We make pallet racking and sell it from a catalogue to warehouses and small plants.
Customers with deep lanes ask for a battery-driven, radio-controlled pallet shuttle that runs along the lane under the pallets, so that no forklift has to drive in.

1. Carry 1,500 kg on pallets 1,200 mm wide and 800 to 1,200 mm deep. The load's centre may lie 100 mm off, along or across the lane.
2. Lift the full load with a stroke of 40 mm, counted from the lowered position, in 2.5 s or less.
3. Run on our rails: 878 mm between inner edges, running faces 70 mm wide. Nothing may reach past their outer edges. Holes 33 mm from the inner edges mark the lane's ends, where the shuttle must stop by itself.
4. Pallets rest 160 mm above the running faces. Pass under them with 10 mm clear, and carry them 20 mm clear of their rests. Hang no more than 30 mm below the running faces, because of cross beams.
5. Length up to 1,250 mm and mass up to 280 kg, for the forklift that moves it between lanes.
6. Find its way between the rails when it is set down 12 mm to one side.
7. Travel at 1.0 m/s empty and 0.7 m/s loaded.
8. Work from 48 V, with 750 W of rated drive power in use at a time, for 8 hours a charge. One person changes the battery without tools.
9. With a flat battery, the shuttle and its pallet must roll out of the lane with a pull of 400 N or less.
10. Stop from a control at either end, and by radio in lanes up to 50 m deep.
11. Dry indoor stores.
12. 300 a year, at a works cost of about 9,000 euros each.

The designer's answer:

## What the load does to the wheels

The shuttle is specified at 230 kg. Adding up its pieces gives an estimate of 247 kg, so I use that: 1,747 kg on four wheels is 437 kg each. With axles 824 mm apart, a load 100 mm off along the lane adds 1,500 × 100 / 824 / 2 = 91 kg, making 528 kg. A stop from 0.8 m/s in 1.5 s, with the mass centre some 0.85 m up, adds about 49 kg more: 577 kg.

A steel wheel of 125 x 60 mm with a 10 mm polyurethane tread should bear about 650 kg, a figure for the caster to confirm. One of 100 mm, scaled by diameter, bears 520 kg and fails.

## Spending 180 mm of height

The brief leaves 30 mm below the running faces and 150 mm above. I use 24.5 and 143.5, so the body with its bars down is 168 mm high. The belly hangs between the rails, and the lower corners step up 35 mm to clear them.

The battery, 280 x 214 x 138 mm, lies in the middle, with a gearmotor across the lane on each side. It doesn't fit at an end: between lift shaft and bulkhead there are 202 mm at most, and the pack needs 214.

## Lifting 15 kN within 750 W

Load and bars weigh 1,536 kg, or 15.1 kN. Self-locking screws at 30 % efficiency would need 15,100 × 0.04 / 0.3 / 2.5 = 805 W. Cranks with a throw of 20 mm need 302 N m at mid-stroke. At 90 degrees a second and 80 % efficiency that is 593 W. At the top they stand at dead centre, so the load passes straight into the shafts.

One 2.4 N m servo, a 100:1 planetary reducer and a 16:32 chain stage give 2.4 × 200 × 0.8 = 384 N m. Friction with the pallet on the bars' edges raises the need to an estimated 350 N m at mid-stroke, where the drive allows 500 briefly. The reducer then gives about 175 N m of its 260.

Two chains from one pinion keep both lift shafts in step; a second motor would add cost and a synchronising task. Centred, each chain pulls 151 / 0.0648 = 2.3 kN. A load 100 mm off puts 1,046 kg on one shaft, bars included, and about 3.2 kN in its chain, or 3.7 with that friction. Duplex 08B chain has an estimated fatigue strength of 4.2 kN; a single row has half that and fails even with a centred load.

Each crank pin then carries 5.1 kN before friction. At the shaft's 30 mm step, 50.5 mm from the load, this bends it to 98 MPa nominal, so shafts and cranks are 42CrMo4. The 17 mm pin sees 112 MPa at its root. Both corners are sharp, so their fatigue strength must be worked out before release. Needle rollers on the pins run in level slots of 20 mm wear-steel carriers. Four chromed posts in dry bushes, with 0.3 mm of play, keep the bars upright.

## One driven axle is enough

Rolling resistance of 2 % is 343 N, or 21 N m at the axle. Accelerating at 0.3 m/s² brings it to about 55 N m. The same servo with a 10:1 reducer and a 15:26 chain gives 38 N m continuously and 114 briefly. At 3,000 rpm it runs at 1.13 m/s. The cost aim favours the same servo for both drives.

Driving all four wheels would add shafts and chains. With the load off toward the free axle, the driven wheels still carry 346 kg each, or about 318 when they lead and accelerate, so they need friction of only 867 / 6,240 = 0.14.

The wheel is dished over its bearing, leaving a 24 mm overhang. At 577 kg the drive axle's 30 mm journal sees 51 MPa nominal, and about 80 MPa at its 3 mm fillet, of the 178 that it bears for ever. Its two spherical roller bearings align themselves, because a welded frame won't hold the housings perfectly in line.

## A frame without dies

At 300 a year, laser cutting, folding and welding suit the cost aim better than press tools. Four lengthwise 10 mm plates tab into two 10 mm bulkheads. Bearing seats are milled before welding, and mandrels through them line up the frame in its jig.

The floor is 3 mm sheet. Making it 10 mm would add about 46 kg and take the estimate to 293 kg. Covers are 2 mm; end panels and skirts are 3 mm. Shafts and housings are turned. The guide blocks are milled from aluminium.

## Staying between the rails

Four 50 mm rollers span 870 mm in the 878 mm gap. Slots move each by 3 mm either way to set the gauge. I allow a side thrust of a tenth of the laden weight on two rollers, 0.86 kN each. Twelve millimetres below its block, that bends the 12 mm pin to 61 MPa. A fixed cone under each roller leads the shuttle in.

## Power, signals and a dead shuttle

The 48 V, 30 Ah pack holds 1,440 Wh; eight hours at an estimated 130 W take 1,040. The drives work one at a time. Motors, reducers, chains, bearings, sensors and switchgear are bought.

The drives' power leads run in the right side bay, and the far end's signals in the left. Split entries grip the leads where they pass the partitions near the control card, two clamps hold the battery's leads down under the lift drive, and slack loops follow the moving bars.

Both stop buttons, the cover switch, the radio and a watchdog open a two-channel safety relay. Each stop button has a red 40 mm head on a yellow collar and stands 30 mm proud of the end panel, because a flush 19 mm button has to be found with a fingertip and can't be struck with the palm. Each end has a towing eye, and a socket where outside 24 V releases either brake.

## Assembly and service

The welded, coated frame takes small fittings first, then the lift shafts, cranks and posts, then axles and wheels. Gearmotors follow, and jack screws tension their chains by up to 13 mm; the long lift chain has its own tensioner. A pin through floor and shaft sets each lift shaft at bottom dead centre while its sprocket is locked. Bars, guide rollers, electrics, end panels, battery and covers complete it. The centre cover lifts off its magnets; two thumb screws and a plug free the 15 kg battery.

## Check against the brief

Two changes, named under the weak spots below, are not yet in the model that follows, and each of them holds up its release.

1. Payload: not yet shown. A wheel carries 577 kg on even rails; what uneven ones add is to be worked out, as is the fatigue strength of lift shafts and crank pins, and the wheels' 650 kg rating is to be tested. Bars reach (1,006 − 800) / 2 = 103 mm past each end of an 800 mm pallet and would lift a closer neighbour, so the buyer must agree to that gap, or the bars must change.
2. Lift: met, a 40 mm stroke in 2 s plus short ramps; the pallet itself rises by the last 23.5 mm.
3. Rails: fit met. The body is 1,000 mm wide in 1,018, and stays inside with the guide play taken up to one side. From full speed it would run 0.85 m past the holes, so slowing ahead of them has to be worked out and tested, and catching an overrun is missed.
4. Heights: met as drawn, with 16.5 mm clear below pallets, 23.5 mm when carrying, and 24.5 mm below the running faces. Whether tyre squash and the sag of bars and pallet stay within the 3.5 mm spare under load is to be worked out.
5. Length: 1,160 mm over the stop buttons as drawn; whether buffers fit within the 90 mm left is to be worked out. Mass: met, 230 kg specified and 247 estimated; to be weighed.
6. Set-down: met; the cones catch 13 mm at the widest gauge.
7. Speed: met, 1.13 m/s empty. Loaded travel is set at 0.8 m/s, within rated torque.
8. Supply: 48 V and 750 W met; tool-free change met; 8 hours to be tested.
9. Recovery: missed, as nothing yet couples to a dead shuttle inside the lane. The pull is 343 N calculated; drag from the drive and the recovery trolley, for which 57 N are left, is to be tested.
10. Stops: fitted at both ends. The radio is rated for 100 m; its range inside steel racking is to be tested.
11. Dry stores: met; the bearings are sealed and the lift bushes run dry.
12. Volume: suited to 300 a year. Cost: not costed, so the 9,000 euros aren't shown until every piece is priced; shared servos, one driven axle and a frame without dies serve it.

I accept some weak spots, but not the first or the last. There are no buffers, though a stop from 1.13 m/s takes 1.13 × 1.5 / 2 = 0.85 m. Both ends need them, and the rails need fixed stops, so that an overrun can't end in a fall from the lane; the buffers' stroke has to be worked out within the (1,250 − 1,160) / 2 = 45 mm left at each end, and must end before the stop button is struck. On a floor the shuttle rests on its belly and can't roll. Without power, and with its brake released, the lift sinks only from part-way up, and it has no hand drive, so a forklift must take off a carried pallet at the lane's mouth. Someone must also reach the towing eye and socket before a dead shuttle can be pulled out. So that nobody has to crawl into the lane, a recovery trolley on the same rails must bring hook and 24 V and couple by itself, which the present screwed socket, facing down, doesn't allow; a new coupling has to be worked out and tested, and adds cost.

design.py (build123d, millimetres) builds the pieces and their assembly, and ends with product, the parts list, where each made piece names the folder of its shop programs. Its other words: bodies: what moves as one, the first standing still; joins: how the copies of a body hold; joints: a tree, each at 0 in the pose drawn; loops: pins that close a linkage; couples: gears, screws, belts and cables; rolls: how it runs on the floor; cables: drawn only; order: each copy with the way it comes from, and how far; show: about six seconds of the product at work; along: threaded on before the wire is fixed; in_place: wound, tied or threaded where it sits; carries: the load of its use; yearly: how many are made in a year; spec: the ratings, loads, sizes and flows of such a product; drives: what moves each axis; tools: tool points with their payload; unit: two parts of one bought reducer or screw. Part 1 of 4:

FILE: design.py
"""Two-way pallet shuttle for 1500 kg: x across the lane, y along it with end A at -y, z up from the belly."""
from math import asin, cos, degrees, pi, radians, sin, sqrt, tan
from types import SimpleNamespace as Sizes

from build123d import *


# ---------------------------------------------------------------- outside
WIDTH, HEIGHT = 1000, 160
LENGTH = 1100
STEP_W, STEP_H, CORNER_R = 85, 35, 15  # the steps clear the rack's rails
NOSE = 45  # how far the end panels fold over top and sides
SEAM = 0.5
EDGE, BRUSH = 0.5, 0.3  # the chamfer round the bars' tops; the break on cut edges that a hand meets
PLATE, SHEET, COVER, SLAB = 10, 3, 2, 20  # stock thicknesses
DECK = HEIGHT - COVER  # top of the chassis
COVER_L, COVER_LIP = LENGTH - 2 * (NOSE + SEAM), 12
CENTRE_COVER_W, SIDE_COVER_W = 430, 174
LEFT_LIP = (-145, 270)  # the centre cover's left lip runs between these
COVER_SLOT, COVER_SLOT_X, COVER_SLOT_Y = (50, 20), -58, 481  # a position sensor looks up through each, and fingers lift the cover by them
BAR_X, BAR_W, BAR_L = 270, 105, 1006
BAR_WINDOW, BAR_WINDOW_Y, BAR_HOLE, BAR_HOLE_DEPTH = (36, 50), -280, 20, 7
PALLET_EYE_Y, PALLET_EYE_D = 425, 14
CONTROL_PLATE, CONTROL_Z = (176, 98), 61
BUTTON_X, BUTTON_Z, BUTTON_D = 73, (92, 41), 19  # 19 mm panel buttons, thread M19 x 1
BUTTONS = [(s * BUTTON_X, z) for s in (-1, 1) for z in BUTTON_Z]  # power, stop, mode, reset
STOP = Sizes(d=22, collar=48, neck=10, head=40, out=28)  # the stop button has a wider thread, M22 x 1.5, and a head for the palm
LASER_WINDOW, LASER_Z = (30, 30), 90
DISPLAY_WINDOW, DISPLAY_Z = (51, 12), 33
PANE_LAP = 3
GAP_WINDOW, GAP_X, GAP_WINDOW_Z = (15, 25), 68, 133
LAMP_X, LAMP_Z = 479, 137

# ---------------------------------------------------------------- chassis
BULKHEAD_Y, SIDE_X, PARTITION_X, RIB_Y = 492, 400, 200, 180  # inner faces; the ribs' middle
FRONT_Y, FLANK_X, SKIRT_X = BULKHEAD_Y + PLATE, SIDE_X + PLATE, WIDTH / 2 - SHEET  # outer faces; the skirts' inner face
TAB, TAB_L, TAB_Z, TAB_PLAY = 25, 8, (72, 112), 0.2
PAN_LIP, PAN_TONGUE = 24, 770
WINDOW_R, INNER_SILL, OUTER_SILL = 10, 46, 26
HATCH, LID, LID_SCREWS = (110, 90), (140, 104), [(y, z) for y in (-63, 63) for z in (-35, 35)]  # the lift shafts go in through the hatches
VENT, VENT_PITCH, VENT_COUNT, VENT_Y = (6, 60), 20, 12, 255  # in the floor, under the lift shafts
COVER_SCREWS = [(416, RIB_Y), (455, BULKHEAD_Y + PLATE / 2)]  # on a rib, on a bulkhead
SKIRT_SCREW_Z, ARCH_PLAY = (55, 140), 3
PANEL_POSTS = [(s * 365, z) for s in (-1, 1) for z in (20, 132)]
PANEL_POST_L = LENGTH / 2 - SHEET - FRONT_Y
MAGNET_D, MAGNET_H, MAGNET_Y = 6, 6, 350
COVER_STOP_Y, COVER_STOP_Z = 100, 151.5  # screw heads inside the centre cover's lips keep it clear of the bars
ACCESS_D, ACCESS_SILL = 12, 12  # a straight key reaches the gearmotors' feet and the tensioner through the side plates, over the pan's lip
TOW = Sizes(x=-PARTITION_X - PLATE / 2, w=44, eye=21, hole=24)  # in line with a partition
BELLY_GAP = (-240, -78)  # each nose is open from below here, at towing eye, rescue socket and antenna
AISLE_GAP, AISLE_GAP_H = (-240, -98), 45  # and end B from the front

# ---------------------------------------------------------------- standard parts
PITCH = {3: 0.5, 4: 0.7, 5: 0.8, 6: 1, 8: 1.25, 10: 1.5, 12: 1.75}  # ISO metric coarse
CORE = {3: 2.5, 4: 3.3, 5: 4.2, 6: 5, 8: 6.8, 10: 8.5, 12: 10.2}
CLEAR = {3: 3.4, 4: 4.5, 5: 5.5, 6: 6.6, 8: 9, 10: 11, 12: 13.5}
HEAD = {3: 5.5, 4: 7, 5: 8.5, 6: 10, 8: 13, 10: 16, 12: 18}  # ISO 4762
SOCKET = {3: 2.5, 4: 3, 5: 4, 6: 5, 8: 6, 10: 8, 12: 10}
SUNK_HEAD = 2.24  # ISO 10642, times the thread
WASHER_D, WASHER_T = 20, 2  # DIN 6902 B, captive on its M8 screw
STANDOFF_D, WELD_NUT_H = 7.1, 5  # self-clinching M4; DIN 929 M6
DOWEL_D, DOWEL_L = 6, 20  # ISO 2338
DIAMOND = Sizes(land=1.4, waist=4.5, tight=0.02, collar=8, collar_l=2, sunk=0.1)  # a shouldered locating pin: its head relieved as in DIN 6321 C, its shank p6
DIAMOND_SEAT = Sizes(d=DIAMOND.collar + 0.5, depth=DIAMOND.collar_l + DIAMOND.sunk)  # the collar stops on its floor, and the partition covers it
KEY = {20: (6, 6, 3.5, 2.8), 30: (8, 7, 4, 3.3), 32: (10, 8, 5, 3.3), 40: (12, 8, 5, 3.3)}  # DIN 6885 by shaft: width, height, depth in shaft, in hub
WHEEL_BEARING = Sizes(d=30, D=62, B=25)  # BS2-2206-2RS, spherical rollers: it aligns itself
STUB_BEARING = Sizes(d=30, D=62, B=16)  # 6206-2RS C3
LIFT_BEARING = Sizes(d=35, D=62, B=14)  # 6007-2RS C3
ROLLER_BEARING = Sizes(d=12, D=28, B=8)  # 6001-2RS
CRANK_ROLLER = Sizes(d=17, D=40, B=21)  # NATR17-PP
SHOULDER_SCREW = Sizes(length=45, head=18, head_h=9, thread=16)  # ISO 7379, 12 with M10
BUSH = Sizes(d=25, D=28, length=16.5, flange=35, flange_t=1.5)  # ISO 3547, flanged, lined with PTFE
LOCK = Sizes(D=65, length=26, flange=10, circle=53)  # self-centring locking assembly 40 x 65
TIGHT, SLIP, RUN = 0.01, 0.02, 0.05  # on the shaft: k6 seats, keyed hubs, spigots and bushes
GRIP, EASE, FLOAT = 0.02, 0.02, 0.2  # outer rings: N7 where they turn; H7 where they stand still, with room to slide
SHIM = 1  # DIN 988, picked from 0.3 to 1.7 to leave the float in the welded frame's width
LINK, CHAIN_ROLLER, CHAIN_INSIDE, CHAIN_PLATE_H, TOOTH_W, STRAND = 12.7, 8.5, 7.8, 11.8, 7, 13.92  # ISO 606 08B-1 and 08B-2
TOOTH = Sizes(seat=4.37, root=4.3, tip=2.5)  # ISO 606: the seat's radius; its floor below and the tip above the pitch circle

# ---------------------------------------------------------------- travel
AXLE_Y, AXLE_Z, AXLE_D = 412, 87, 40
WHEEL_D, WHEEL_W, TREAD, RIM_T, WHEEL_DISH = 125, 60, 10, 8, 8
WHEEL_X = WIDTH / 2 - SEAM - WHEEL_W  # its inner edge; the outer one is flush with the skirt
RIM_GROOVE, RIM_GROOVES = (6, 1), (12, 30, 48)  # they key the tread
WHEEL_HOLE, WHEEL_HOLE_CIRCLE = 18, 65
SPIGOT_D, FLANGE_D, HOUSING_CIRCLE = 74, 106, 90  # shared by wheel and lift housings
HOUSING_IN, HOUSING_OUT = 28, 48  # a wheel housing's ends from the side plate's outer face; its nose reaches into the wheel
SEAT_X, HUB_X = FLANK_X - HOUSING_IN, FLANK_X + HOUSING_OUT
WHEEL_RING = 2.5  # DIN 988 support ring between bearing and wheel
WEB_FROM, WEB_TO = HUB_X + WHEEL_RING - WHEEL_X, WHEEL_W - WHEEL_DISH  # the wheel's web, from its inner edge
WHEEL_BEARING_X = HUB_X - WHEEL_BEARING.B
AXLE_FILLET, AXLE_SPACER = 3, 6  # the shoulder's radius, a tenth of the journal; the ring that bridges it
AXLE_SHOULDER, AXLE_END = WHEEL_BEARING_X - SHIM - AXLE_SPACER, WHEEL_X + WEB_TO - 1
WHEEL_KEY_L = 25
WHEEL_KEY_X = WHEEL_X + (WEB_FROM + WEB_TO) / 2
TRAVEL_CHAIN_X, TRAVEL_TEETH, TRAVEL_LINKS = 154, (15, 26), 54
AXLE_SPROCKET = Sizes(teeth=TRAVEL_TEETH[1], bore=AXLE_D, hub=62, ends=(-34, 6), rows=(0,), screw_z=-19, key=32)
TRAVEL_PINION = Sizes(teeth=TRAVEL_TEETH[0], bore=20, hub=44, ends=(-22, 6), rows=(0,), screw_z=-14, key=22)
GUIDE_ROLLER_X, GUIDE_ROLLER_Y, GUIDE_ROLLER_Z = 410, 520, 13  # 4 a side free in a rail gap of 878
GUIDE_ROLLER_D, GUIDE_ROLLER_W, GUIDE_TREAD = 50, 20, 5
GUIDE_CONE = Sizes(z=0.5, tip=26, rim=48)  # leads the shuttle between the rails from 15 aside
ROLLER_BLOCK = Sizes(length=76, flange=12, boss=24, screws=50, travel=6)

# ---------------------------------------------------------------- lift
LIFT_Y, LIFT_Z, THROW = 270, 80, 20
STROKE = 2 * THROW
LIFT_SHAFT_D, CRANK_BORE = 40, 30
TIMING_D = 6  # a pin through shaft and floor holds each shaft at bottom dead centre while its sprocket is locked
CRANK_X = PARTITION_X + 2 * PLATE  # the outer face of housing and bearing
CRANK_D, CRANK_L, CRANK_DEPTH, CRANK_COLLAR, CRANK_KEY_L = 64, 38, 28, 1.5, 22
CRANK_KEY_X = CRANK_X + 13
PINCH = Sizes(slit=2, x=-23.5, z=13, seat=8, head=14)  # each crank slides on over its key, and an M8 screw draws its slit hub shut
LIFT_CHAIN_X, CHAIN_OFFSET, LIFT_TEETH, LIFT_LINKS = -164.5, 16.5, (16, 32), (42, 92)
LIFT_CHAINS_X = (LIFT_CHAIN_X + CHAIN_OFFSET, LIFT_CHAIN_X - CHAIN_OFFSET)  # short, long
DUPLEX = (STRAND + TOOTH_W) / 2  # from the middle of two rows of teeth to their outer sides
LIFT_SPROCKET = Sizes(teeth=LIFT_TEETH[1], bore=LOCK.D, hub=90, ends=(-DUPLEX - 9.5, DUPLEX + 1.5), rows=(-STRAND / 2, STRAND / 2), screw_z=None, key=None)
LIFT_PINION = Sizes(teeth=LIFT_TEETH[0], bore=32, hub=50, ends=(-CHAIN_OFFSET - DUPLEX - 4.5, CHAIN_OFFSET + DUPLEX + 1.5),
                    rows=[s * CHAIN_OFFSET + z for s in (-1, 1) for z in LIFT_SPROCKET.rows], screw_z=0, key=50)
CARRIER_L, CHORD_Z, LOBE_Z, LOBE_W, SLOT_PLAY = 970, 138, 24, 112, 0.2
PIN_GAP = 20  # the carrier drops over the crank pins through it; the rollers go on afterwards
APRON = Sizes(w=95, length=BAR_L - 2, h=STROKE - COVER, t=1.5)  # shuts the gap under a raised bar, out to its ends
WEB_Z, FLAG = 128, Sizes(z=46, w=52, stem=24, foot=16)
SWITCH_LAP = 3  # each switch is on for so much of the stroke, at its own end
LIFT_SWITCHES = [((FLAG.stem - FLAG.w) / 2, FLAG.z + SWITCH_LAP), ((FLAG.w - FLAG.stem) / 2, FLAG.z + FLAG.foot + STROKE - SWITCH_LAP)]  # down, up
POST_Y, POST_L, POST_PLAY = 355, 153.5, 0.3  # the play takes up the welded frame's lean
FORK = Sizes(d=45, length=37, gap=SLAB + 2, depth=DECK - CHORD_Z + 1, thread=20)  # a post's head bears on the bar, and straddles a carrier of up to 21.3 (EN 10029 A) with its coat
BLOCK_W, BLOCK_H, BLOCK_Z, BLOCK_L = 48, 80, 38, BAR_X - PARTITION_X - PLATE
BLOCK_SCREWS, BLOCK_DOWELS = [(y, z) for y in (-10, 10) for z in (12, BLOCK_H - 12)], (25, BLOCK_H - 25)
TENSIONER = Sizes(y=-36, d=24, length=34, sleeve=16, collar=22, collar_l=3, tongue=6, slot=12, travel=67)  # it takes up a pair of links

# ---------------------------------------------------------------- gearmotors
MOTOR = Sizes(square=80, length=160, pilot=70, circle=90, shaft=19, reach=35, flange=10)  # 80-frame servo face
# Each motor plate stands on the floor pan, and is held off its partition by a foot below the chain and a spacer above it; their seats stay bare under the coat.
# A jack screw pushes the gearmotor toward the battery, which takes up 3.8 % of the travel chain and 4.7 % of the short lift chain.
# The long lift chain has the tensioner, and the sprockets' locks do the timing.
MOUNT = Sizes(t=15, w=60, length=70, offset=10, screws=40, foot_z=18, spacer_z=146, top=157)  # offset: toward the battery, clear of the spreading strands
TAKE_UP, LET_OFF = 13, 2  # from where a new chain is taut
MOUNT_SLOT, MOUNT_SHIFT = TAKE_UP + LET_OFF, (TAKE_UP - LET_OFF) / 2
JACK = Sizes(edge=44, gap=3, screw=35)  # the edge that it pushes, from the reducer's axis; on to the strap's ear; a set screw, threaded all along
MOUNT_X = PARTITION_X - MOUNT.length - PLATE  # the reducers' faces
LIFT_GEAR = Sizes(side=-1, y=-160.5, z=LIFT_Z, ratio=100, body=115, length=150, pilot=80, circle=100, screw=8, start=45, sunk=True, shaft=LIFT_PINION.bore,
                  reach=72, plate=116, windows=((-150, -55), (40, 205)), pinion=LIFT_PINION, pinion_z=-LIFT_CHAIN_X - MOUNT_X)
TRAVEL_GEAR = Sizes(side=1, y=200.5, z=AXLE_Z, ratio=10, body=80, length=100, pilot=60, circle=70, screw=6, start=0, sunk=False, shaft=TRAVEL_PINION.bore,
                    reach=40, plate=2 * JACK.edge, windows=((-205, -40), (40, 170)), pinion=TRAVEL_PINION, pinion_z=TRAVEL_CHAIN_X - MOUNT_X)
GEARS = (LIFT_GEAR, TRAVEL_GEAR)
PILOT_L, ADAPTER_L = 3, 42
MOTOR_BOX = Sizes(w=50, h=18, front=-115, rear=-150)

# ---------------------------------------------------------------- electrics
BATTERY, BATTERY_AT, BATTERY_LUG_Y = (280, 214, 138), (12, 20), 62
TRAY = Sizes(t=2, play=1, wall=70, height=92, flange=24, lug=36, flare_z=120, flare=24, flare_angle=30)
TRAY_LEFT, TRAY_RIGHT, TRAY_A, TRAY_B = (-41, 103), (83, 103), (-15, 125), (-95, 95)  # where its walls flare, clear of lugs and gearmotors
LUG_X, LUG_TOP = BATTERY[0] / 2 + 15, TRAY.height - TRAY.t + SHEET
PLUG, PLUG_Z, PLUG_FIN = (18, 44, 40), 116, 12  # SBS75X type; its middle above the battery's foot
DRIVE, DRIVE_Y, DRIVE_Z = (140, 95, 45), 75, 97
DRIVE_SCREWS = [(y, z) for y in (-60, 60) for z in (-35, 35)]
BRAKE_RELAY, BRAKE_RELAY_Z, BRAKE_RELAY_SEAT = (80, 28, 30), 21, 8  # on the right partition, below the lift switches
BRAKE_RELAY_SCREWS = [(y, 0) for y in (-33, 33)]
GEAR_PLATE, GEAR_PLATE_AT, GEAR_PLATE_Z, GEAR_PLATE_T = (318, 182), (32, -395), 8, 6
GEAR_TOP = GEAR_PLATE_Z + GEAR_PLATE_T
GEAR_STANDOFFS = [(-119, -353), (-8, -311), (145, -380), (-70, -478), (150, -478)]
HOOD = Sizes(t=1.5, back=-469, front=-306, height=120, lip=10, posts=[(-120, -314), (144, -314)])  # its back wall keeps off what falls through the cover's slot
CARD, CARD_AT, CARD_STANDOFF, BOARD_T = (160, 100), (-44, -414), 8, 1.6
CARD_HOLES = [(s * (CARD[0] / 2 - 5), e * (CARD[1] / 2 - 5)) for s in (-1, 1) for e in (-1, 1)] + [(0, e * 31) for e in (-1, 1)]
CARD_PLUGS = {"end A": (-48, 42), "supply": (-19, 42), "battery": (-6, 42), "cover": (10, 42), "buzzer": (24.5, 42), "contactor": (57, 42),
              "end B": (-48, -42), "lift drive": (-14, -42), "travel drive": (12, -42), "right bar": (36, -42), "left bar": (-73, 20),
              "down": (41, 21), "up": (35, 5), "precharge": (60, 21), "relay": (58, 1), "receiver": (60, -28), "release": (50, -42)}
DISPLAY, DISPLAY_DROP, DISPLAY_SPACER, DISPLAY_PLUG = (86, 32), 3, 35, (-37, -7)
DISPLAY_HOLES = [(s * 38, 10) for s in (-1, 1)]
FOOT_T = 4
CONVERTER = Sizes(at=(-62, -333), size=(96, 56, 35), feet=(108, 0))
BRANCH_FUSE = Sizes(at=(10, -333), size=(16, 34, 20), feet=(0, 44))
BUZZER = Sizes(at=(37, -333), size=(30, 30, 22), feet=(0, 42), mouth=16)  # it sounds down through plate and floor
CONTACTOR = Sizes(at=(79, -340), size=(46, 46, 58), feet=(0, 58))
EARTH_POST = Sizes(at=(122, -340), size=(24, 24, 30), feet=(0, 36))
FUSE = Sizes(at=(168, -348), size=(26, 62, 22), feet=(0, 74))
MAIN_SWITCH = Sizes(at=(166, -430), size=(48, 48, 45), feet=(0, 60), dial=36, dial_y=-6)
SWITCHGEAR = (CONVERTER, BRANCH_FUSE, BUZZER, CONTACTOR, EARTH_POST, FUSE, MAIN_SWITCH)
STUD_H = 10
RAIL_AT, RAIL_L, RAIL_SCREWS = (90, -422), 90, 56  # EN 60715, 35 x 7.5
RECEIVER, RELAY, PRECHARGE, RAIL_STOP = (90, 35, 58), (99, 22.5, 100), (90, 17.5, 58), (44, 6, 28)
SHOULDER, TERMINAL_W = 0.5, 12  # the modules' terminals stand at this share of their height
RECEIVER_Y = -442
RELAY_Y = RECEIVER_Y + (RECEIVER[1] + RELAY[1]) / 2
PRECHARGE_Y = RELAY_Y + (RELAY[1] + PRECHARGE[1]) / 2
RAIL_STOPS = [RECEIVER_Y - (RECEIVER[1] + RAIL_STOP[1]) / 2, PRECHARGE_Y + (PRECHARGE[1] + RAIL_STOP[1]) / 2]
EYE, EYE_HOLES = (31, 16, 11), [(-12.7, -3), (12.7, -3)]
EYE_Z = DECK - 1 - EYE[1] / 2
EYE_HOLE_Z = EYE_Z + EYE_HOLES[0][1]
POSITION_Z = 112  # leaves the fingers room under the cover's slot
LIMIT_X, LIMIT_Z = -472, 45  # it looks down at the rail, for the holes that mark the lane's ends
GAP_Z, GAP_OUT, GAP_TILT = 130, 534, 15  # it looks ahead and up, under the pallet that is carried, at the next one
COVER_SWITCH_Y = -240
LOAD_SENSOR, LOAD_SENSOR_Z, LOAD_SENSOR_HOLES = (32, 46, 20), 144, 32
LASER, LASER_HOLES = (24, 48, 41), 30
BRACKET = Sizes(foot=32, leg=43, w=36, screws=[(20, -9), (20, 9)])
ANTENNA = Sizes(x=-110, z=22, w=48, reach=40, t=10, screws=34)  # flush with the belly, outside the steel
JUNCTION, JUNCTION_AT, JUNCTION_SCREWS, PORT_L, PORT_D = (50, 100, 28), (-165, 75), 112, 8, 8
PORTS_RIGHT = {"display": 35, "panel": 55, "position": 75, "laser": 95, "gap": 115}
PORTS_LEFT = {"limit": 85, "pallet": 110}
PALLET_PORT_X, RESCUE_PORT_X = -150, -152  # on top; underneath
PORT_OUT, TRUNK_X, POSITION_LEAD_X = 19, -178, -100
PANEL_BOX, PANEL_BOX_AT = (30, 72, 22), (150, 68)  # gathers a panel's buttons and lamps into one lead
DUCT_X, CROSS_DUCT_Y = 330, 452
DUCTS = {"Signal duct": Sizes(at=(-DUCT_X, 0), size=(20, 720, 10), turn=0), "Power duct": Sizes(at=(DUCT_X, -235), size=(40, 200, 30), turn=0),
         "Switch duct": Sizes(at=(176, -187), size=(40, 150, 30), turn=0), "Cross duct": Sizes(at=(-15, CROSS_DUCT_Y), size=(40, 240, 30), turn=90)}
CLIP, CLIP_EYE, CLIP_Y, CLIP_Z = (16, 14, 2), 6, -346, 128  # base; the cable's height above it; the loop's fixed end; the clip on the bar
GROMMET_D, GUARD_L, GUARD_T = 12, 60, 1.5
EDGE_GUARDS = [(1, -110, INNER_SILL), (1, 130, INNER_SILL), (-1, 429, OUTER_SILL)]  # side, y, z
# At end A a cable entry lines each partition's window and grips every lead, 30 or more below the lowered aprons.
ENTRY = Sizes(y=-430, z=70, window=(88, 52), flange=(100, 84), t=8, screws=[(y, z) for y in (-32, 32) for z in (-34, 34)])
POWER_Y, SIGNAL_Y, ENTRY_Z = -398, -463, (55, 65, 75, 85)  # the right entry's two columns
LEFT_LEADS = {"trunk": (8, -450, 62), "antenna": (2.5, -425, 85), "bar": (4, -411, 85)}  # d, y, z
RIGHT_LEADS = [*[(7, POWER_Y, z) for z in ENTRY_Z], *[(d, SIGNAL_Y, z) for d, z in zip((4, 4, 5, 5), ENTRY_Z)]]
LEAD_CLAMP = Sizes(size=(28, 12, 18), y=(-101, -272), z=19, out=10, pitch=14)  # they hold the battery's leads down, under lift motor and lift shaft

CORNERS = [(s, e) for e in (-1, 1) for s in (-1, 1)]  # left A, right A, left B, right B
UP, DOWN = (Align.CENTER, Align.CENTER, Align.MIN), (Align.CENTER, Align.CENTER, Align.MAX)
X, Y, Z = Vector(1, 0, 0), Vector(0, 1, 0), Vector(0, 0, 1)


# ================================================================ shared features
def at(origin, z_dir=Z, x_dir=None):
    return Location(Plane(origin=origin, x_dir=x_dir, z_dir=z_dir))


def polar(circle, start=45):
    """Four points on a bolt circle."""
    return [(circle / 2 * cos(radians(start + 90 * k)), circle / 2 * sin(radians(start + 90 * k))) for k in range(4)]


def mirrored(half):
    """A whole outline from its right half."""
    return [*half, *[(-x, y) for x, y in reversed(half)]]


def outline(points):
    """A face from its corners, given either way round."""
    area = sum(a[0] * b[1] - a[1] * b[0] for a, b in zip(points, [*points[1:], points[0]]))
    return Polygon(*(points if area > 0 else points[::-1]), align=None)


def profile(*corners):
    """Half section of a turned piece from corners (diameter, z) or (diameter, z, chamfer)."""
    spots, points = [Vector(c[0] / 2, c[1]) for c in corners], []
    for k, corner in enumerate(corners):
        beside = (spots[k - 1], spots[(k + 1) % len(spots)])
        points += [spots[k] + (p - spots[k]).normalized() * corner[2] for p in beside] if len(corner) > 2 else [spots[k]]
    with BuildSketch(Plane.XZ) as section:
        outline([(p.X, p.Y) for p in points])
    return section.sketch


def strip(plane, points, thickness, radius):
    """Section of sheet that is folded along a centre line."""
    line = [Vector(p) for p in points]
    normals = [Z.cross((b - a).normalized()) * thickness / 2 for a, b in zip(line, line[1:])]
    shifts = [normals[0], *((a + b) / (1 + cos(radians(a.get_angle(b)))) for a, b in zip(normals, normals[1:])), normals[-1]]
    with BuildSketch(plane) as section:
        outline([tuple(p + s)[:2] for p, s in zip(line, shifts)] + [tuple(p - s)[:2] for p, s in zip(line, shifts)][::-1])
        for k in range(1, len(line) - 1):
            turn = 1 if normals[k - 1].cross(normals[k]).Z > 0 else -1
            fillet(section.vertices().sort_by_distance(line[k] + shifts[k] * turn)[0], radius)
            fillet(section.vertices().sort_by_distance(line[k] - shifts[k] * turn)[0], radius + thickness)
    return section.sketch


def windows(*boxes):
    """Cuts rounded windows (x0, x1, y0, y1) from a sketch."""
    for x0, x1, y0, y1 in boxes:
        with Locations(((x0 + x1) / 2, (y0 + y1) / 2)):
            RectangleRounded(abs(x1 - x0), abs(y1 - y0), WINDOW_R, mode=Mode.SUBTRACT)


def holes(diameter, points):
    """Cuts round holes from a sketch; a tapped one has the thread's size."""
    with Locations(*points):
        Circle(diameter / 2, mode=Mode.SUBTRACT)


def bore(diameter, depth):
    Cylinder(diameter / 2, depth, align=DOWN, mode=Mode.SUBTRACT)


def tapped(size, depth):
    """A blind thread, with its core drilled three pitches deeper."""
    bore(size, depth)
    bore(CORE[size], depth + 3 * PITCH[size])


def reamed(diameter, depth):
    """A blind hole that ends in the drill's point."""
    bore(diameter, depth)
    with Locations((0, 0, -depth)):
        Cone(0, diameter / 2, 0.3 * diameter, align=DOWN, mode=Mode.SUBTRACT)


def countersunk(size, depth, clear=None):
    """Seat of an ISO 10642 head."""
    top = SUNK_HEAD * size / 2
    bore(clear or CLEAR[size], depth)
    Cone(size / 2, top, top - size / 2, align=DOWN, mode=Mode.SUBTRACT)


def brush(piece, thickness, leave=lambda edge: edge.is_closed):
    """Breaks the cut edges on both sides of a piece of sheet, but for the floors of bend reliefs and what it is to leave: round holes, as a rule."""
    narrow = lambda face: 2 * face.area < thickness * sum(edge.length for edge in face.edges())  # a cut face is no wider than the sheet is thick
    cut = {edge for face in piece.faces() if narrow(face) for edge in face.edges() if not leave(edge) and edge.length > SHEET + BRUSH}
    chamfer([edge for face in piece.faces() if not narrow(face) for edge in face.edges() if edge in cut], BRUSH)


def key_shape(shaft, length, z):
    """A round-ended key's outline, on the floor of its seat on the +x side of a shaft."""
    width, _, depth, _ = KEY[shaft]
    with BuildSketch(Plane.YZ.offset(shaft / 2 - depth)) as shape:
        with Locations((0, z)):
            SlotOverall(length, width, rotation=90)
    return shape.sketch


def keyseat(shaft, length, z):
    extrude(key_shape(shaft, length, z), KEY[shaft][1], mode=Mode.SUBTRACT)


def keyway(shaft, z0, z1):
    width, _, _, depth = KEY[shaft]
    with Locations((0, 0, z0)):
        Box(shaft / 2 + depth, width, z1 - z0, align=(Align.MIN, Align.CENTER, Align.MIN), mode=Mode.SUBTRACT)


def tabbed(bottom):
    """Outline of a lengthwise plate, with its tabs for the bulkheads."""
    tabs = [(BULKHEAD_Y + out, z + up * TAB / 2) for z in TAB_Z for out, up in ((0, -1), (TAB_L, -1), (TAB_L, 1), (0, 1))]
    outline(mirrored([(BULKHEAD_Y, bottom), *tabs, (BULKHEAD_Y, DECK)]))


def tab_slots(points):
    with Locations(*points):
        Rectangle(PLATE + TAB_PLAY, TAB + TAB_PLAY, mode=Mode.SUBTRACT)


def mount_holes(up=0, shift=0):
    """The two screws of a foot or spacer: up, and toward the battery."""
    return [(up, MOUNT.offset + shift + s * MOUNT.screws / 2) for s in (-1, 1)]


def mount_screws(gear, z, shift=0):
    """Where they meet the partition: (y, z)."""
    return [(gear.y - gear.side * across, z) for _, across in mount_holes(shift=shift)]


def access_y(gear):
    """The middle of the slot through which a key reaches both screws of a foot."""
    return gear.y - gear.side * (MOUNT.offset + MOUNT_SHIFT)


def tensioner_slot(width):
    with Locations((TENSIONER.y, TENSIONER_Z + (TENSIONER.travel - LET_OFF) / 2)):
        SlotCenterToCenter(TENSIONER.travel + LET_OFF, width, rotation=90, mode=Mode.SUBTRACT)


def feet(unit):
    return [(s * unit.feet[0] / 2, s * unit.feet[1] / 2) for s in (-1, 1)]


def pitch_radius(teeth):
    return LINK / 2 / sin(pi / teeth)


def middle(sprocket):
    return sum(sprocket.ends) / 2


# The tensioner presses the long chain's lower strand, which is the slack one, up into the loop.
SLOPE = asin((pitch_radius(LIFT_TEETH[1]) - pitch_radius(LIFT_TEETH[0])) / (LIFT_Y - LIFT_GEAR.y))
TENSIONER_Z = LIFT_Z + (LIFT_GEAR.y - TENSIONER.y) * tan(SLOPE) - (pitch_radius(LIFT_TEETH[0]) + CHAIN_PLATE_H / 2 + TENSIONER.d / 2) / cos(SLOPE)


# ================================================================ chassis
def make_floor_pan():
    with BuildPart() as pan:
        x, z = SIDE_X - SHEET / 2, SHEET / 2
        extrude(strip(Plane.XZ, [(-x, PAN_LIP), (-x, z), (x, z), (x, PAN_LIP)], SHEET, SHEET), BULKHEAD_Y - 2, both=True)
        with BuildSketch():  # tongues that floor the noses
            Rectangle(PAN_TONGUE, LENGTH - 2 * (SHEET + SEAM))
            with Locations(*[(-e * sum(BELLY_GAP) / 2, e * LENGTH / 2) for e in (-1, 1)]):
                RectangleRounded(BELLY_GAP[1] - BELLY_GAP[0], LENGTH - 2 * FRONT_Y, 4, mode=Mode.SUBTRACT)
        extrude(amount=SHEET)
        with BuildSketch():
            with Locations(*[(0, e * VENT_Y) for e in (-1, 1)]), GridLocations(VENT_PITCH, 0, VENT_COUNT, 1):
                SlotOverall(VENT[1], VENT[0], rotation=90)
            with Locations(BUZZER.at):
                Circle(BUZZER.mouth / 2)
        extrude(amount=SHEET, mode=Mode.SUBTRACT)
        for gear in GEARS:  # notches behind the side plates' access slots
            with BuildSketch(Plane.YZ.offset(gear.side * SIDE_X)):
                with Locations((access_y(gear), PAN_LIP)):
                    RectangleRounded(MOUNT.screws + MOUNT_SLOT + ACCESS_D, 2 * (PAN_LIP - ACCESS_SILL), 3)
                if gear is LIFT_GEAR:
                    with Locations((TENSIONER.y, PAN_LIP)):
                        RectangleRounded(ACCESS_D + 6, 2 * (PAN_LIP - ACCESS_SILL), 3)
            extrude(amount=-gear.side * SHEET, mode=Mode.SUBTRACT)
        with Locations(*[(x, y, SHEET) for x, y in GEAR_STANDOFFS]):
            bore(STANDOFF_D, SHEET)
        with Locations(*[(0, e * LIFT_Y, SHEET) for e in (-1, 1)]):
            bore(TIMING_D, SHEET)
    return pan.part


def make_battery_tray():
    """Flared walls lead the pack in; the long left one stops the socket of a pack that is turned round."""
    with BuildPart() as tray:
        t, bend, angle = TRAY.t / 2, 1.5 * TRAY.t, radians(TRAY.flare_angle)
        x, y = (side / 2 + TRAY.play + t for side in BATTERY[:2])
        low = lambda u: [(u - bend - 1, t), (u, t), (u, TRAY.wall)]
        flared = lambda u: [*low(u)[:2], (u, TRAY.flare_z), (u + TRAY.flare * sin(angle), TRAY.flare_z + TRAY.flare * cos(angle))]
        flanged = [*low(x)[:2], (x, TRAY.height - t), (x + TRAY.flange, TRAY.height - t)]
        with BuildSketch():
            Rectangle(2 * (x - bend), 2 * (y - bend))
            RectangleRounded(BATTERY[0] - 44, BATTERY[1] - 44, WINDOW_R, mode=Mode.SUBTRACT)
        extrude(amount=TRAY.t)
        for s, guide in ((-1, TRAY_LEFT), (1, TRAY_RIGHT)):
            lug = (s * BATTERY_LUG_Y - TRAY.lug / 2, s * BATTERY_LUG_Y + TRAY.lug / 2)
            for line, (y0, y1) in ((low(x), (-guide[1], guide[1])), (flanged, lug), (flared(x), guide)):
                extrude(strip(Plane.XZ.offset(-y0), [(s * u, z) for u, z in line], TRAY.t, TRAY.t), y1 - y0, dir=Y)
        for e, (x0, x1) in ((-1, TRAY_A), (1, TRAY_B)):
            extrude(strip(Plane.YZ.offset(x0), [(e * u, z) for u, z in flared(y)], TRAY.t, TRAY.t), x1 - x0, dir=X)
        with Locations(*[(s * LUG_X, s * BATTERY_LUG_Y, TRAY.height) for s in (-1, 1)]):
            bore(CLEAR[6], TRAY.t)
    return tray.part


def make_towing_eye():
    """It lies flat in the belly, so a line along the lane pulls in its plane; the bulkhead is at y = 0."""
    with BuildPart() as eye:
        with BuildSketch():
            Rectangle(TOW.w, TOW.eye, align=(Align.CENTER, Align.MAX))
            with Locations((0, -TOW.eye)):
                Circle(TOW.w / 2)
            Rectangle(TOW.w, TOW.w, align=(Align.CENTER, Align.MIN), mode=Mode.SUBTRACT)
            holes(TOW.hole, [(0, -TOW.eye)])
        extrude(amount=PLATE)
    return eye.part


def make_side_plate(brushed=True):
    with BuildPart() as plate:
        with BuildSketch():
            tabbed(0)
            with Locations(*[(e * LIFT_Y, LIFT_Z) for e in (-1, 1)]):
                RectangleRounded(*HATCH, WINDOW_R, mode=Mode.SUBTRACT)
                holes(4, LID_SCREWS)
            tab_slots([(e * RIB_Y, z) for e in (-1, 1) for z in TAB_Z])
            for e in (-1, 1):
                holes(SPIGOT_D, [(e * AXLE_Y, AXLE_Z)])
                holes(8, [(e * AXLE_Y + y, AXLE_Z + z) for y, z in polar(HOUSING_CIRCLE)])
                holes(3, [(e * PALLET_EYE_Y + y, EYE_Z + z) for y, z in EYE_HOLES])
                holes(CLEAR[4], [(e * DRIVE_Y + y, DRIVE_Z + z) for y, z in DRIVE_SCREWS])
            with Locations(*[(access_y(gear), MOUNT.foot_z) for gear in GEARS]):
                SlotCenterToCenter(MOUNT.screws + MOUNT_SLOT, ACCESS_D, mode=Mode.SUBTRACT)
            tensioner_slot(ACCESS_D)
        extrude(amount=PLATE)
        if brushed:
            brush(plate, PLATE)
    return plate.part


def make_service_lid():
    with BuildPart() as lid:
        with BuildSketch():
            RectangleRounded(*LID, 5)
            holes(CLEAR[4], LID_SCREWS)
        extrude(amount=COVER)
    return lid.part


def partition(gear):
    """A lengthwise wall that carries two lift housings, two guide blocks and one gearmotor."""
    with BuildPart() as plate:
        with BuildSketch():
            tabbed(SHEET)
            windows(*[(*span, INNER_SILL, 116) for span in gear.windows], (384, 474, OUTER_SILL, 124))
            with Locations((ENTRY.y, ENTRY.z)):
                RectangleRounded(*ENTRY.window, 4, mode=Mode.SUBTRACT)
                holes(4, ENTRY.screws)
            for e in (-1, 1):
                holes(SPIGOT_D, [(e * LIFT_Y, LIFT_Z)])
                holes(8, [(e * LIFT_Y + y, LIFT_Z + z) for y, z in polar(HOUSING_CIRCLE)])
                holes(CLEAR[8], [(e * POST_Y + y, BLOCK_Z + z) for y, z in BLOCK_SCREWS])
                holes(DOWEL_D, [(e * POST_Y, BLOCK_Z + z) for z in BLOCK_DOWELS])
                holes(4, [(e * COVER_STOP_Y, COVER_STOP_Z)])
            with Locations(*mount_screws(gear, MOUNT.foot_z, MOUNT_SHIFT)):  # slots to tension the chain
                SlotCenterToCenter(MOUNT_SLOT, CLEAR[8], mode=Mode.SUBTRACT)
            holes(8, mount_screws(gear, MOUNT.spacer_z))
            if gear is LIFT_GEAR:
                tensioner_slot(TENSIONER.slot)
            else:
                holes(12.5, LIFT_SWITCHES)
                holes(3, [(COVER_SWITCH_Y + y, EYE_Z + z) for y, z in EYE_HOLES])
                holes(4, [(y, LEAD_CLAMP.z) for y in LEAD_CLAMP.y] + [(y, BRAKE_RELAY_Z + z) for y, z in BRAKE_RELAY_SCREWS])
        extrude(amount=PLATE)
        with Locations(*[at((e * MAGNET_Y, DECK, PLATE / 2), Y) for e in (-1, 1)]):
            bore(MAGNET_D + 0.1, MAGNET_H)
    return plate.part


def make_left_partition():
    return partition(LIFT_GEAR)


def make_right_partition():
    return partition(TRAVEL_GEAR)


def make_bulkhead(brushed=True):
    with BuildPart() as plate:
        with BuildSketch():
            foot, cable = PAN_TONGUE / 2, EYE_HOLE_Z - 5  # the foot ends with the pan's tongue, clear of the guide rollers at their narrowest gauge
            notch = mirrored([(BAR_W / 2 + 3, DECK), (BAR_W / 2 + 3, DECK - 4), (APRON.w / 2 + 3, DECK - 4), (APRON.w / 2 + 3, DECK - APRON.h - 2)])  # for bar and apron
            outline(mirrored([(foot, SHEET), (foot, STEP_H), (SKIRT_X, STEP_H), (SKIRT_X, DECK),
                              (FLANK_X + 14, DECK), (FLANK_X + 14, cable), (FLANK_X, cable), (FLANK_X, DECK), *[(BAR_X + x, z) for x, z in notch]]))
            holes(GROMMET_D, [(POSITION_LEAD_X, PORTS_RIGHT["position"]), (ANTENNA.x, ANTENNA.z)])
            for s in (-1, 1):
                windows((s * 424, s * 476, 64, 128))
                tab_slots([(s * (x + PLATE / 2), z) for x in (PARTITION_X, SIDE_X) for z in TAB_Z])
                holes(8, [(s * GUIDE_ROLLER_X + u * ROLLER_BLOCK.screws / 2, STEP_H + SLAB / 2) for u in (-1, 1)])
                holes(4, [(JUNCTION_AT[0], JUNCTION_AT[1] + s * JUNCTION_SCREWS / 2), (ANTENNA.x + s * ANTENNA.screws / 2, ANTENNA.z)])
                holes(CLEAR[4], [(0, LASER_Z + s * LASER_HOLES / 2)])
            holes(CLEAR[6], PANEL_POSTS)
            holes(20, [(TRUNK_X, JUNCTION_AT[1])])
            holes(4, [(GAP_X + EYE[2] / 2 + x, GAP_Z + z) for x, z in BRACKET.screws])
            holes(3, [(COVER_SLOT_X + x, POSITION_Z + z) for x, z in EYE_HOLES] + [(LIMIT_X - x, LIMIT_Z - z) for x, z in EYE_HOLES])
            holes(3, [(x, DISPLAY_Z - DISPLAY_DROP + z) for x, z in DISPLAY_HOLES])
        extrude(amount=PLATE)
        if brushed:
            brush(plate, PLATE)
        with Locations(*[at((s * COVER_SCREWS[1][0], DECK, PLATE / 2), Y) for s in (-1, 1)]):
            tapped(5, 12)
        with Locations(*[at((s * SKIRT_X, z, PLATE / 2), X * s) for s in (-1, 1) for z in SKIRT_SCREW_Z]):
            tapped(4, 11)
    return plate.part


def make_rib():
    with BuildPart() as rib:
        span = SKIRT_X - FLANK_X
        with BuildSketch():
            tabs = [(-out, z + up * TAB / 2) for z in TAB_Z for out, up in ((0, -1), (TAB_L, -1), (TAB_L, 1), (0, 1))]
            outline([(0, STEP_H), *tabs, (0, DECK), (span, DECK), (span, STEP_H)])
            windows((13, span - 19, STEP_H + 13, DECK - 19))
        extrude(amount=PLATE)
        with Locations(at((COVER_SCREWS[0][0] - FLANK_X, DECK, PLATE / 2), Y)):
            tapped(5, 12)
        with Locations(*[at((span, z, PLATE / 2), X) for z in SKIRT_SCREW_Z]):
            tapped(4, 11)
    return rib.part


# ================================================================ skin
def end_panel(brushed, gap=None):
    """Its outer face is z = 0; top and sides fold back."""
    with BuildPart() as panel:
        flat, top, low, t = WIDTH / 2 - CORNER_R, HEIGHT - 2 * SHEET, WIDTH / 2 - STEP_W, SHEET / 2
        fold = flat - SHEET  # a relief lies between the top fold and each corner
        with BuildSketch() as face:
            outline(mirrored([(low, 0), (low, STEP_H), (flat, STEP_H), (flat, top - 2), (fold, top - 2), (fold, top)]))
            fillet(face.vertices().filter_by(lambda v: abs(abs(v.X) - low) < 1), 6)
            holes(BUTTON_D + 0.2, BUTTONS)
            holes(STOP.d + 0.3, BUTTONS[1:2])
            holes(8.2, [(s * LAMP_X, LAMP_Z) for s in (-1, 1)])
            for (w, h), z in ((LASER_WINDOW, LASER_Z), (DISPLAY_WINDOW, DISPLAY_Z)):
                with Locations((0, z)):
                    RectangleRounded(w + 2 * PANE_LAP + 1, h + 2 * PANE_LAP + 1, 1.5, mode=Mode.SUBTRACT)
            with Locations((GAP_X, GAP_WINDOW_Z)):
                RectangleRounded(*GAP_WINDOW, 3, mode=Mode.SUBTRACT)
            if gap:
                windows((*gap, -AISLE_GAP_H, AISLE_GAP_H))
        extrude(amount=-SHEET)
        extrude(strip(Plane.YZ, [(top - 1, -t), (HEIGHT - t, -t), (HEIGHT - t, -NOSE)], SHEET, SHEET), fold, both=True)
        with BuildSketch(Plane.XZ.offset(-HEIGHT)) as ears:  # the top runs on into the rounded corners
            with Locations((0, -CORNER_R - NOSE / 2)):
                RectangleRounded(2 * (SKIRT_X - SEAM), NOSE + 2 * (CORNER_R - SHEET - SEAM), CORNER_R - SHEET - SEAM)
            with Locations((0, -(NOSE + 2 * SHEET + 2) / 2)):
                Rectangle(WIDTH, NOSE - 2 * SHEET - 2, mode=Mode.INTERSECT)
        extrude(amount=SHEET)
        for s in (-1, 1):
            corner = strip(Plane.XZ.offset(-HEIGHT), [(s * (flat - 1), -t), (s * (WIDTH / 2 - t), -t), (s * (WIDTH / 2 - t), -NOSE)], SHEET, CORNER_R - SHEET)
            extrude(corner, HEIGHT - STEP_H, dir=-Y)
            with Locations((s * (flat - SHEET / 2), top - 2, 0)):
                Box(SHEET, 2 * SHEET + 2, SHEET, align=(Align.CENTER, Align.MIN, Align.MAX), mode=Mode.SUBTRACT)
        if brushed:
            brush(panel, SHEET, leave=lambda edge: edge.is_closed or abs(edge.center().Y - HEIGHT + SHEET) < BRUSH)  # no hand gets under the top fold
    return panel.part


def make_end_panel(brushed=True):
    return end_panel(brushed)


def make_aisle_panel(brushed=True):  # end B faces the aisle, and is open in front of towing eye, rescue socket and antenna
    return end_panel(brushed, AISLE_GAP)


def make_panel_post():
    with BuildPart() as post:
        revolve(profile((0, 0), (16, 0, 0.5), (16, PANEL_POST_L, 0.5), (0, PANEL_POST_L)))
        with Locations((0, 0, PANEL_POST_L)):
            tapped(6, 14)
    return post.part


def make_control_plate():
    with BuildPart() as plate:
        with BuildSketch():
            RectangleRounded(*CONTROL_PLATE, 3)
            holes(BUTTON_D + 0.2, [(x, z - CONTROL_Z) for x, z in BUTTONS])
            holes(STOP.d + 0.3, [(x, z - CONTROL_Z) for x, z in BUTTONS[1:2]])
            for size, z in ((LASER_WINDOW, LASER_Z), (DISPLAY_WINDOW, DISPLAY_Z)):
                with Locations((0, z - CONTROL_Z)):
                    RectangleRounded(*size, 1, mode=Mode.SUBTRACT)
        extrude(amount=COVER)
    return plate.part


def pane(window):
    with BuildPart() as glass:
        with BuildSketch():
            RectangleRounded(window[0] + 2 * PANE_LAP, window[1] + 2 * PANE_LAP, 2)
        extrude(amount=SHEET)
    return glass.part


def make_laser_pane():
    return pane(LASER_WINDOW)


def make_display_pane():
    return pane(DISPLAY_WINDOW)


def lip(x, side, y0, y1):
    """Folds a cover's edge down; x is the lip's outer face."""
    t = COVER / 2
    extrude(strip(Plane.XZ.offset(-y1), [(x - side * 3 * COVER, -t), (x - side * t, -t), (x - side * t, -COVER_LIP)], COVER, COVER), y1 - y0, dir=-Y)


def make_centre_cover(brushed=True):
    with BuildPart() as cover:
        with BuildSketch():
            RectangleRounded(CENTRE_COVER_W - 4 * COVER, COVER_L, 1)
            with Locations(*[(-e * COVER_SLOT_X, e * COVER_SLOT_Y) for e in (-1, 1)]):
                RectangleRounded(*COVER_SLOT, 2, mode=Mode.SUBTRACT)
        extrude(amount=-COVER)
        if brushed:
            brush(cover, COVER)
        lip(-CENTRE_COVER_W / 2, -1, *LEFT_LIP)
        lip(CENTRE_COVER_W / 2, 1, 2 - BULKHEAD_Y, BULKHEAD_Y - 2)
    return cover.part


def make_side_cover(brushed=True):
    """x = 0 is its outer edge."""
    with BuildPart() as cover:
        with BuildSketch():
            RectangleRounded(SIDE_COVER_W - 2 * COVER, COVER_L, 1, align=(Align.MAX, Align.CENTER))
            holes(PALLET_EYE_D, [(FLANK_X + EYE[2] / 2 - WIDTH / 2, e * PALLET_EYE_Y) for e in (-1, 1)])
            holes(CLEAR[5], [(x - WIDTH / 2, e * y) for x, y in COVER_SCREWS for e in (-1, 1)])
        extrude(amount=-COVER)
        if brushed:
            brush(cover, COVER, leave=lambda edge: False)
        lip(-SIDE_COVER_W, -1, 2 - BULKHEAD_Y, BULKHEAD_Y - 2)
    return cover.part


SKIRT_SCREWS = [(e * y, z) for _, y in COVER_SCREWS for e in (-1, 1) for z in SKIRT_SCREW_Z]


def make_skirt(brushed=True):
    with BuildPart() as skirt:
        with BuildSketch():
            with Locations((0, STEP_H)):
                RectangleRounded(COVER_L, DECK - STEP_H, 1, align=(Align.CENTER, Align.MIN))
            with Locations(*[(e * AXLE_Y, AXLE_Z / 2) for e in (-1, 1)]):
                SlotCenterToCenter(AXLE_Z, WHEEL_D + 2 * ARCH_PLAY, rotation=90, mode=Mode.SUBTRACT)
        extrude(amount=SHEET)
        if brushed:
            brush(skirt, SHEET)
        with Locations(*[(y, z, SHEET) for y, z in SKIRT_SCREWS]):
            countersunk(4, SHEET, clear=5)
    return skirt.part


# ================================================================ running gear
def ring(inside, outside, length, edge=0.5):
    with BuildPart() as piece:
        revolve(profile((inside, 0, edge), (outside, 0, edge), (outside, length, edge), (inside, length, edge)))
    return piece.part


def end_washer(outside, thickness, screw):
    with BuildPart() as washer:
        revolve(profile((0, 0), (outside, 0, 0.5), (outside, thickness, 0.5), (0, thickness)))
        with Locations((0, 0, thickness)):
            countersunk(screw, thickness)
    return washer.part

def bearing_housing(*back):
    """Flange and outer seat, with z = 0 on the side plate; back is the rest of its section."""
    with BuildPart() as housing:
        seat, front = WHEEL_BEARING.D + EASE, HOUSING_OUT
        revolve(profile(*back, (SPIGOT_D - RUN, 0), (FLANGE_D, 0, 0.5), (FLANGE_D, PLATE, 1), (SPIGOT_D, PLATE), (SPIGOT_D, front, 1),
                        (seat, front, 0.5), (seat, front - WHEEL_BEARING.B), (WHEEL_BEARING.D - 6, front - WHEEL_BEARING.B)))
        with Locations(*[(x, y, PLATE) for x, y in polar(HOUSING_CIRCLE)]):
            bore(CLEAR[8], PLATE)
    return housing.part


def make_wheel_housing():
    """For a stub axle; the inner bearing floats."""
    b, back = STUB_BEARING, -HOUSING_IN
    return bearing_housing((b.D - 6, back + b.B + FLOAT), (b.D + EASE, back + b.B + FLOAT), (b.D + EASE, back, 0.5), (SPIGOT_D - RUN, back, 1))


def make_axle_housing():
    """The drive axle runs in one self-aligning bearing at each end, so the two housings need not be in line."""
    return bearing_housing((WHEEL_BEARING.D - 6, -PLATE), (SPIGOT_D - RUN, -PLATE, 1))


def make_bearing_sleeve():
    return ring(WHEEL_BEARING.d + 0.5, 38, WHEEL_BEARING_X - SEAT_X - STUB_BEARING.B)


def journal(shoulder, origin=0, way=1):
    """Corners of an axle's end, from its shoulder on: the bearings' seat, then the wheel's."""
    seat, wheel = WHEEL_BEARING.d + TIGHT, WHEEL_BEARING.d - SLIP
    corners = [(seat, shoulder), (seat, HUB_X - 0.5), (wheel, HUB_X), (wheel, AXLE_END, 1), (0, AXLE_END)]
    return [(d, way * (x - origin), *edge) for d, x, *edge in corners]


def axle_blank():
    return profile(*journal(AXLE_SHOULDER, way=-1)[::-1], (AXLE_D - RUN, -AXLE_SHOULDER), (AXLE_D - RUN, AXLE_SHOULDER), *journal(AXLE_SHOULDER))


def make_drive_axle():
    """Each wheel overhangs its bearing by 24; its heaviest load stresses the fillet to 80 MPa, of the 178 that it bears for ever."""
    with BuildPart() as axle:
        revolve(axle_blank())
        for s in (-1, 1):
            fillet(axle.edges().filter_by(GeomType.CIRCLE).filter_by_position(Axis.Z, s * AXLE_SHOULDER - 0.1, s * AXLE_SHOULDER + 0.1).sort_by(SortBy.RADIUS)[0], AXLE_FILLET)
        keyseat(AXLE_D, AXLE_SPROCKET.key, TRAVEL_CHAIN_X + middle(AXLE_SPROCKET))
        for s in (-1, 1):
            keyseat(WHEEL_BEARING.d, WHEEL_KEY_L, s * WHEEL_KEY_X)
            with Locations(at((0, 0, s * AXLE_END), Z * s)):
                tapped(10, 20)
    return axle.part


def make_axle_spacer():
    """Its chamfer, on top, clears the axle's fillet."""
    with BuildPart() as spacer:
        inside = WHEEL_BEARING.d + 0.1
        revolve(profile((inside, 0, 0.3), (42, 0, 0.3), (42, AXLE_SPACER, 0.3), (inside, AXLE_SPACER, AXLE_FILLET + 0.2)))
    return spacer.part


def make_stub_axle():
    with BuildPart() as axle:
        revolve(profile((0, -8), (38, -8, 1), (38, 0), *journal(SEAT_X, SEAT_X)))
        keyseat(WHEEL_BEARING.d, WHEEL_KEY_L, WHEEL_KEY_X - SEAT_X)
        with Locations((0, 0, AXLE_END - SEAT_X)):
            tapped(10, 20)
    return axle.part


def grooved(rim, grooves):
    """Corners of the grooves in a rim, upward."""
    width, depth = RIM_GROOVE
    return [(rim - 2 * depth * deep, z + side * width / 2) for z in grooves for deep, side in ((0, -1), (1, -1), (1, 1), (0, 1))]


def wheel_blank():
    d, rim = WHEEL_BEARING.d, WHEEL_D - 2 * TREAD
    inside = rim - 2 * RIM_T
    return profile((d, WEB_FROM, 0.5), (inside, WEB_FROM, 1), (inside, 0, 1), (rim, 0), *grooved(rim, RIM_GROOVES), (rim, WHEEL_W),
                   (inside, WHEEL_W, 1), (inside, WEB_TO), (d, WEB_TO, 0.5))


def make_wheel_hub():
    """Dished on its inner side, so that the bearing lies under the tread."""
    with BuildPart() as hub:
        revolve(wheel_blank())
        keyway(WHEEL_BEARING.d, WEB_FROM, WEB_TO)
        with PolarLocations(WHEEL_HOLE_CIRCLE / 2, 6, start_angle=30):
            Hole(WHEEL_HOLE / 2)
    return hub.part


def tread(outside, thickness, width, grooves=()):
    """A polyurethane tread; it is flat but for the half degree that lets it out of its mould."""
    with BuildPart() as tyre:
        inside, edge = outside - 2 * thickness, outside - width / 100
        revolve(profile((inside, 0), (edge, 0, 1), (outside, width / 2), (edge, width, 1), (inside, width), *grooved(inside, grooves)[::-1]))
    return tyre.part


def make_tyre():
    return tread(WHEEL_D, TREAD, WHEEL_W, RIM_GROOVES)


def make_wheel_washer():
    return end_washer(42, WHEEL_DISH, 10)


def make_guide_tyre():
    return tread(GUIDE_ROLLER_D, GUIDE_TREAD, GUIDE_ROLLER_W)


def make_guide_hub():
    with BuildPart() as hub:
        b, seat, rim, w = ROLLER_BEARING, ROLLER_BEARING.D - GRIP, GUIDE_ROLLER_D - 2 * GUIDE_TREAD, GUIDE_ROLLER_W
        revolve(profile((seat, 0, 0.3), (rim, 0), (rim, w), (seat, w, 0.3), (seat, w - b.B), (b.D - 3, w - b.B), (b.D - 3, b.B), (seat, b.B)))
    return hub.part


def make_guide_cone():
    """It stands still under the roller, and hides the head of its pin."""
    with BuildPart() as cone:
        c, bore_d, pocket = GUIDE_CONE, ROLLER_BEARING.d + 0.2, SHOULDER_SCREW.head + 1
        top, slope = GUIDE_ROLLER_Z - c.z, (c.rim - c.tip) / 2
        revolve(profile((pocket, 0, 0.3), (c.tip, 0), (c.rim, slope), (c.rim, top - 1), (16, top - 1), (16, top),
                        (bore_d, top), (bore_d, SHOULDER_SCREW.head_h, 0.3), (pocket, SHOULDER_SCREW.head_h)))
    return cone.part


def make_guide_sleeve():
    return ring(ROLLER_BEARING.d + 0.2, 16, GUIDE_ROLLER_W - 2 * ROLLER_BEARING.B, 0.3)


def make_guide_spacer():
    return ring(ROLLER_BEARING.d + 0.2, 16, STEP_H - GUIDE_ROLLER_Z - GUIDE_ROLLER_W, 0.3)


def make_roller_block():
    """The pin is at the origin, the bulkhead toward +y; slots let the gauge be set."""
    with BuildPart() as block:
        b, back = ROLLER_BLOCK, GUIDE_ROLLER_Y - FRONT_Y
        with BuildSketch():
            with Locations((0, back)):
                Rectangle(b.length, b.flange, align=(Align.CENTER, Align.MAX))
                Rectangle(b.boss, back, align=(Align.CENTER, Align.MAX))
            Circle(b.boss / 2)
            holes(ROLLER_BEARING.d, [(0, 0)])
        extrude(amount=SLAB)
        with BuildSketch(Plane.XZ.offset(-back)):
            with Locations(*[(s * b.screws / 2, SLAB / 2) for s in (-1, 1)]):
                SlotCenterToCenter(b.travel, CLEAR[8])
        extrude(amount=b.flange, mode=Mode.SUBTRACT)
    return block.part


# ================================================================ chain drives
def tooth_form(teeth):
    """ISO 606 teeth, midway between its narrowest and its widest gap. A gap lies on +y."""
    r, step = pitch_radius(teeth), 360 / teeth
    tip, seating = r + TOOTH.tip, 130 - 90 / teeth
    flank = CHAIN_ROLLER * (0.12 * (teeth + 2) + 0.008 * (teeth ** 2 + 180)) / 2
    turn = lambda point, angle: Vector(point).rotate(Axis.Z, angle)
    seat, side = Vector(r - TOOTH.root + TOOTH.seat, 0), turn((-1, 0), -seating / 2)  # of a gap on +x
    root, centre = seat + side * TOOTH.seat, seat + side * (TOOTH.seat + flank)
    chord = (centre.length ** 2 + tip ** 2 - flank ** 2) / (2 * centre.length)
    crest = turn((chord, -sqrt(tip ** 2 - chord ** 2)), X.get_angle(centre))
    other = lambda point: Vector(point.X, -point.Y)
    with BuildSketch() as form:
        with BuildLine():
            for k in range(teeth):
                a = 90 + k * step
                RadiusArc(turn(other(crest), a), turn(other(root), a), -flank)
                RadiusArc(turn(other(root), a), turn(root, a), TOOTH.seat)
                RadiusArc(turn(root, a), turn(crest, a), -flank)
                RadiusArc(turn(crest, a), turn(other(crest), a + step), -tip)
        make_face()
    return form.sketch


def sprocket_blank(s):
    tip = 2 * (pitch_radius(s.teeth) + TOOTH.tip)
    rows = [c for z in s.rows for c in ((s.hub, z - TOOTH_W / 2), (tip, z - TOOTH_W / 2, 1), (tip, z + TOOTH_W / 2, 1), (s.hub, z + TOOTH_W / 2))]
    return profile((s.bore, s.ends[0], 0.5), (s.hub, s.ends[0], 0.5), *rows, (s.hub, s.ends[1], 0.5), (s.bore, s.ends[1], 0.5))


def sprocket(s):
    with BuildPart() as wheel:
        revolve(sprocket_blank(s))
        extrude(tooth_form(s.teeth), s.ends[1] - s.ends[0], dir=Z, both=True, mode=Mode.INTERSECT)
        if s.key:
            keyway(s.bore, *s.ends)
            with Locations(at((s.hub / 2, 0, s.screw_z), X)):  # set screw over the key
                bore(6, s.hub / 2)
    return wheel.part


def make_axle_sprocket():
    return sprocket(AXLE_SPROCKET)


def make_travel_pinion():
    return sprocket(TRAVEL_PINION)


def make_lift_sprocket():
    return sprocket(LIFT_SPROCKET)


def make_lift_pinion():
    return sprocket(LIFT_PINION)


def make_chain(teeth, centres, links, rows=(0,)):
    """The small wheel is at the origin, the large one on +x."""
    small, large = map(pitch_radius, teeth)
    lean = asin((large - small) / centres)
    wrap_small, run, wrap_large = teeth[0] * (pi / 2 - lean) / (2 * pi), centres * cos(lean) / LINK, teeth[1] * (pi / 2 + lean) / (2 * pi)
    spare = links / 2 - wrap_small - wrap_large

    def pin(k):
        if k <= wrap_small:
            return Vector(-small, 0).rotate(Axis.Z, -360 * k / teeth[0])
        if k >= links / 2 - wrap_large:
            return Vector(centres, 0) + Vector(large, 0).rotate(Axis.Z, 360 * (links / 2 - k) / teeth[1])
        return Vector((k - wrap_small) / spare * run * LINK, small).rotate(Axis.Z, degrees(lean))

    upper = [pin(k) for k in range(links // 2 + 1)]
    pins = upper + [Vector(p.X, -p.Y) for p in upper[-2:0:-1]]
    with BuildPart() as chain:
        with BuildSketch():
            with Locations(*pins):
                Circle(2.2)
        extrude(amount=max(rows) + 8.5, both=True)
        with BuildSketch(*[Plane.XY.offset(z) for z in rows]):
            with Locations(*pins):
                Circle(CHAIN_ROLLER / 2)
        extrude(amount=CHAIN_INSIDE / 2, both=True)
        for outer in (0, 1):
            inside, pairs = CHAIN_INSIDE / 2 + 1.7 * outer, [(pins[k], pins[(k + 1) % links]) for k in range(outer, links, 2)]
            with BuildSketch(*[Plane.XY.offset(z + side) for z in rows for side in (inside, -inside - 1.5)]):
                with Locations(*[Location((a + b) / 2, Z, X.get_signed_angle(b - a, Z)) for a, b in pairs]):
                    SlotCenterToCenter(LINK, CHAIN_PLATE_H)
            extrude(amount=1.5)
    return chain.part


def make_tensioner():
    return ring(TENSIONER.sleeve, TENSIONER.d, TENSIONER.length)


def tensioner_blank():
    t, end = TENSIONER, TENSIONER.collar_l + TENSIONER.length
    return profile((0, -t.tongue), (t.slot + 2, -t.tongue, 0.5), (t.slot + 2, 0), (t.collar, 0), (t.collar, t.collar_l), (t.sleeve + 0.1, t.collar_l), (t.sleeve + 0.1, end, 0.5), (0, end))


def make_tensioner_sleeve():
    """Its tongue runs in the partition's slot, so one screw from outside holds it."""
    with BuildPart() as sleeve:
        revolve(tensioner_blank())
        with Locations(*[(0, s * (TENSIONER.slot - TAB_PLAY + PLATE) / 2) for s in (-1, 1)]):
            Box(TENSIONER.collar, PLATE, TENSIONER.tongue, align=DOWN, mode=Mode.SUBTRACT)
        with Locations(at((0, 0, -TENSIONER.tongue), -Z)):
            tapped(8, 22)
    return sleeve.part


def motor_plate(gear):
    """It stands on the floor pan, toward -x; the battery lies toward +y."""
    with BuildPart() as plate:
        foot, top, spacer = SHEET - gear.z, MOUNT.top - gear.z, MOUNT.spacer_z - gear.z
        with BuildSketch():
            with Locations(((top + foot) / 2, 0)):
                RectangleRounded(top - foot, gear.plate, 3)
            with Locations((spacer - MOUNT.t / 2 - 2, -JACK.edge)):  # room for the jack strap's ear
                RectangleRounded(2 * MOUNT.t, gear.plate, 3, align=(Align.MIN, Align.MAX), mode=Mode.SUBTRACT)
            with Locations(*mount_holes(spacer, -MOUNT_SHIFT)):
                SlotCenterToCenter(MOUNT_SLOT, CLEAR[8], rotation=90, mode=Mode.SUBTRACT)
            holes(gear.pilot, [(0, 0)])
            holes(CLEAR[gear.screw], polar(gear.circle, gear.start))
        extrude(amount=PLATE)
        with Locations(*[at((x, y, 0), -Z) for x, y in mount_holes(MOUNT.foot_z - gear.z)]):
            countersunk(8, PLATE)
        if gear.sunk:  # the short chain runs close by
            with Locations(*[(x, y, PLATE) for x, y in polar(gear.circle, gear.start)]):
                countersunk(gear.screw, PLATE)
    return plate.part


def make_lift_motor_plate():
    return motor_plate(LIFT_GEAR)
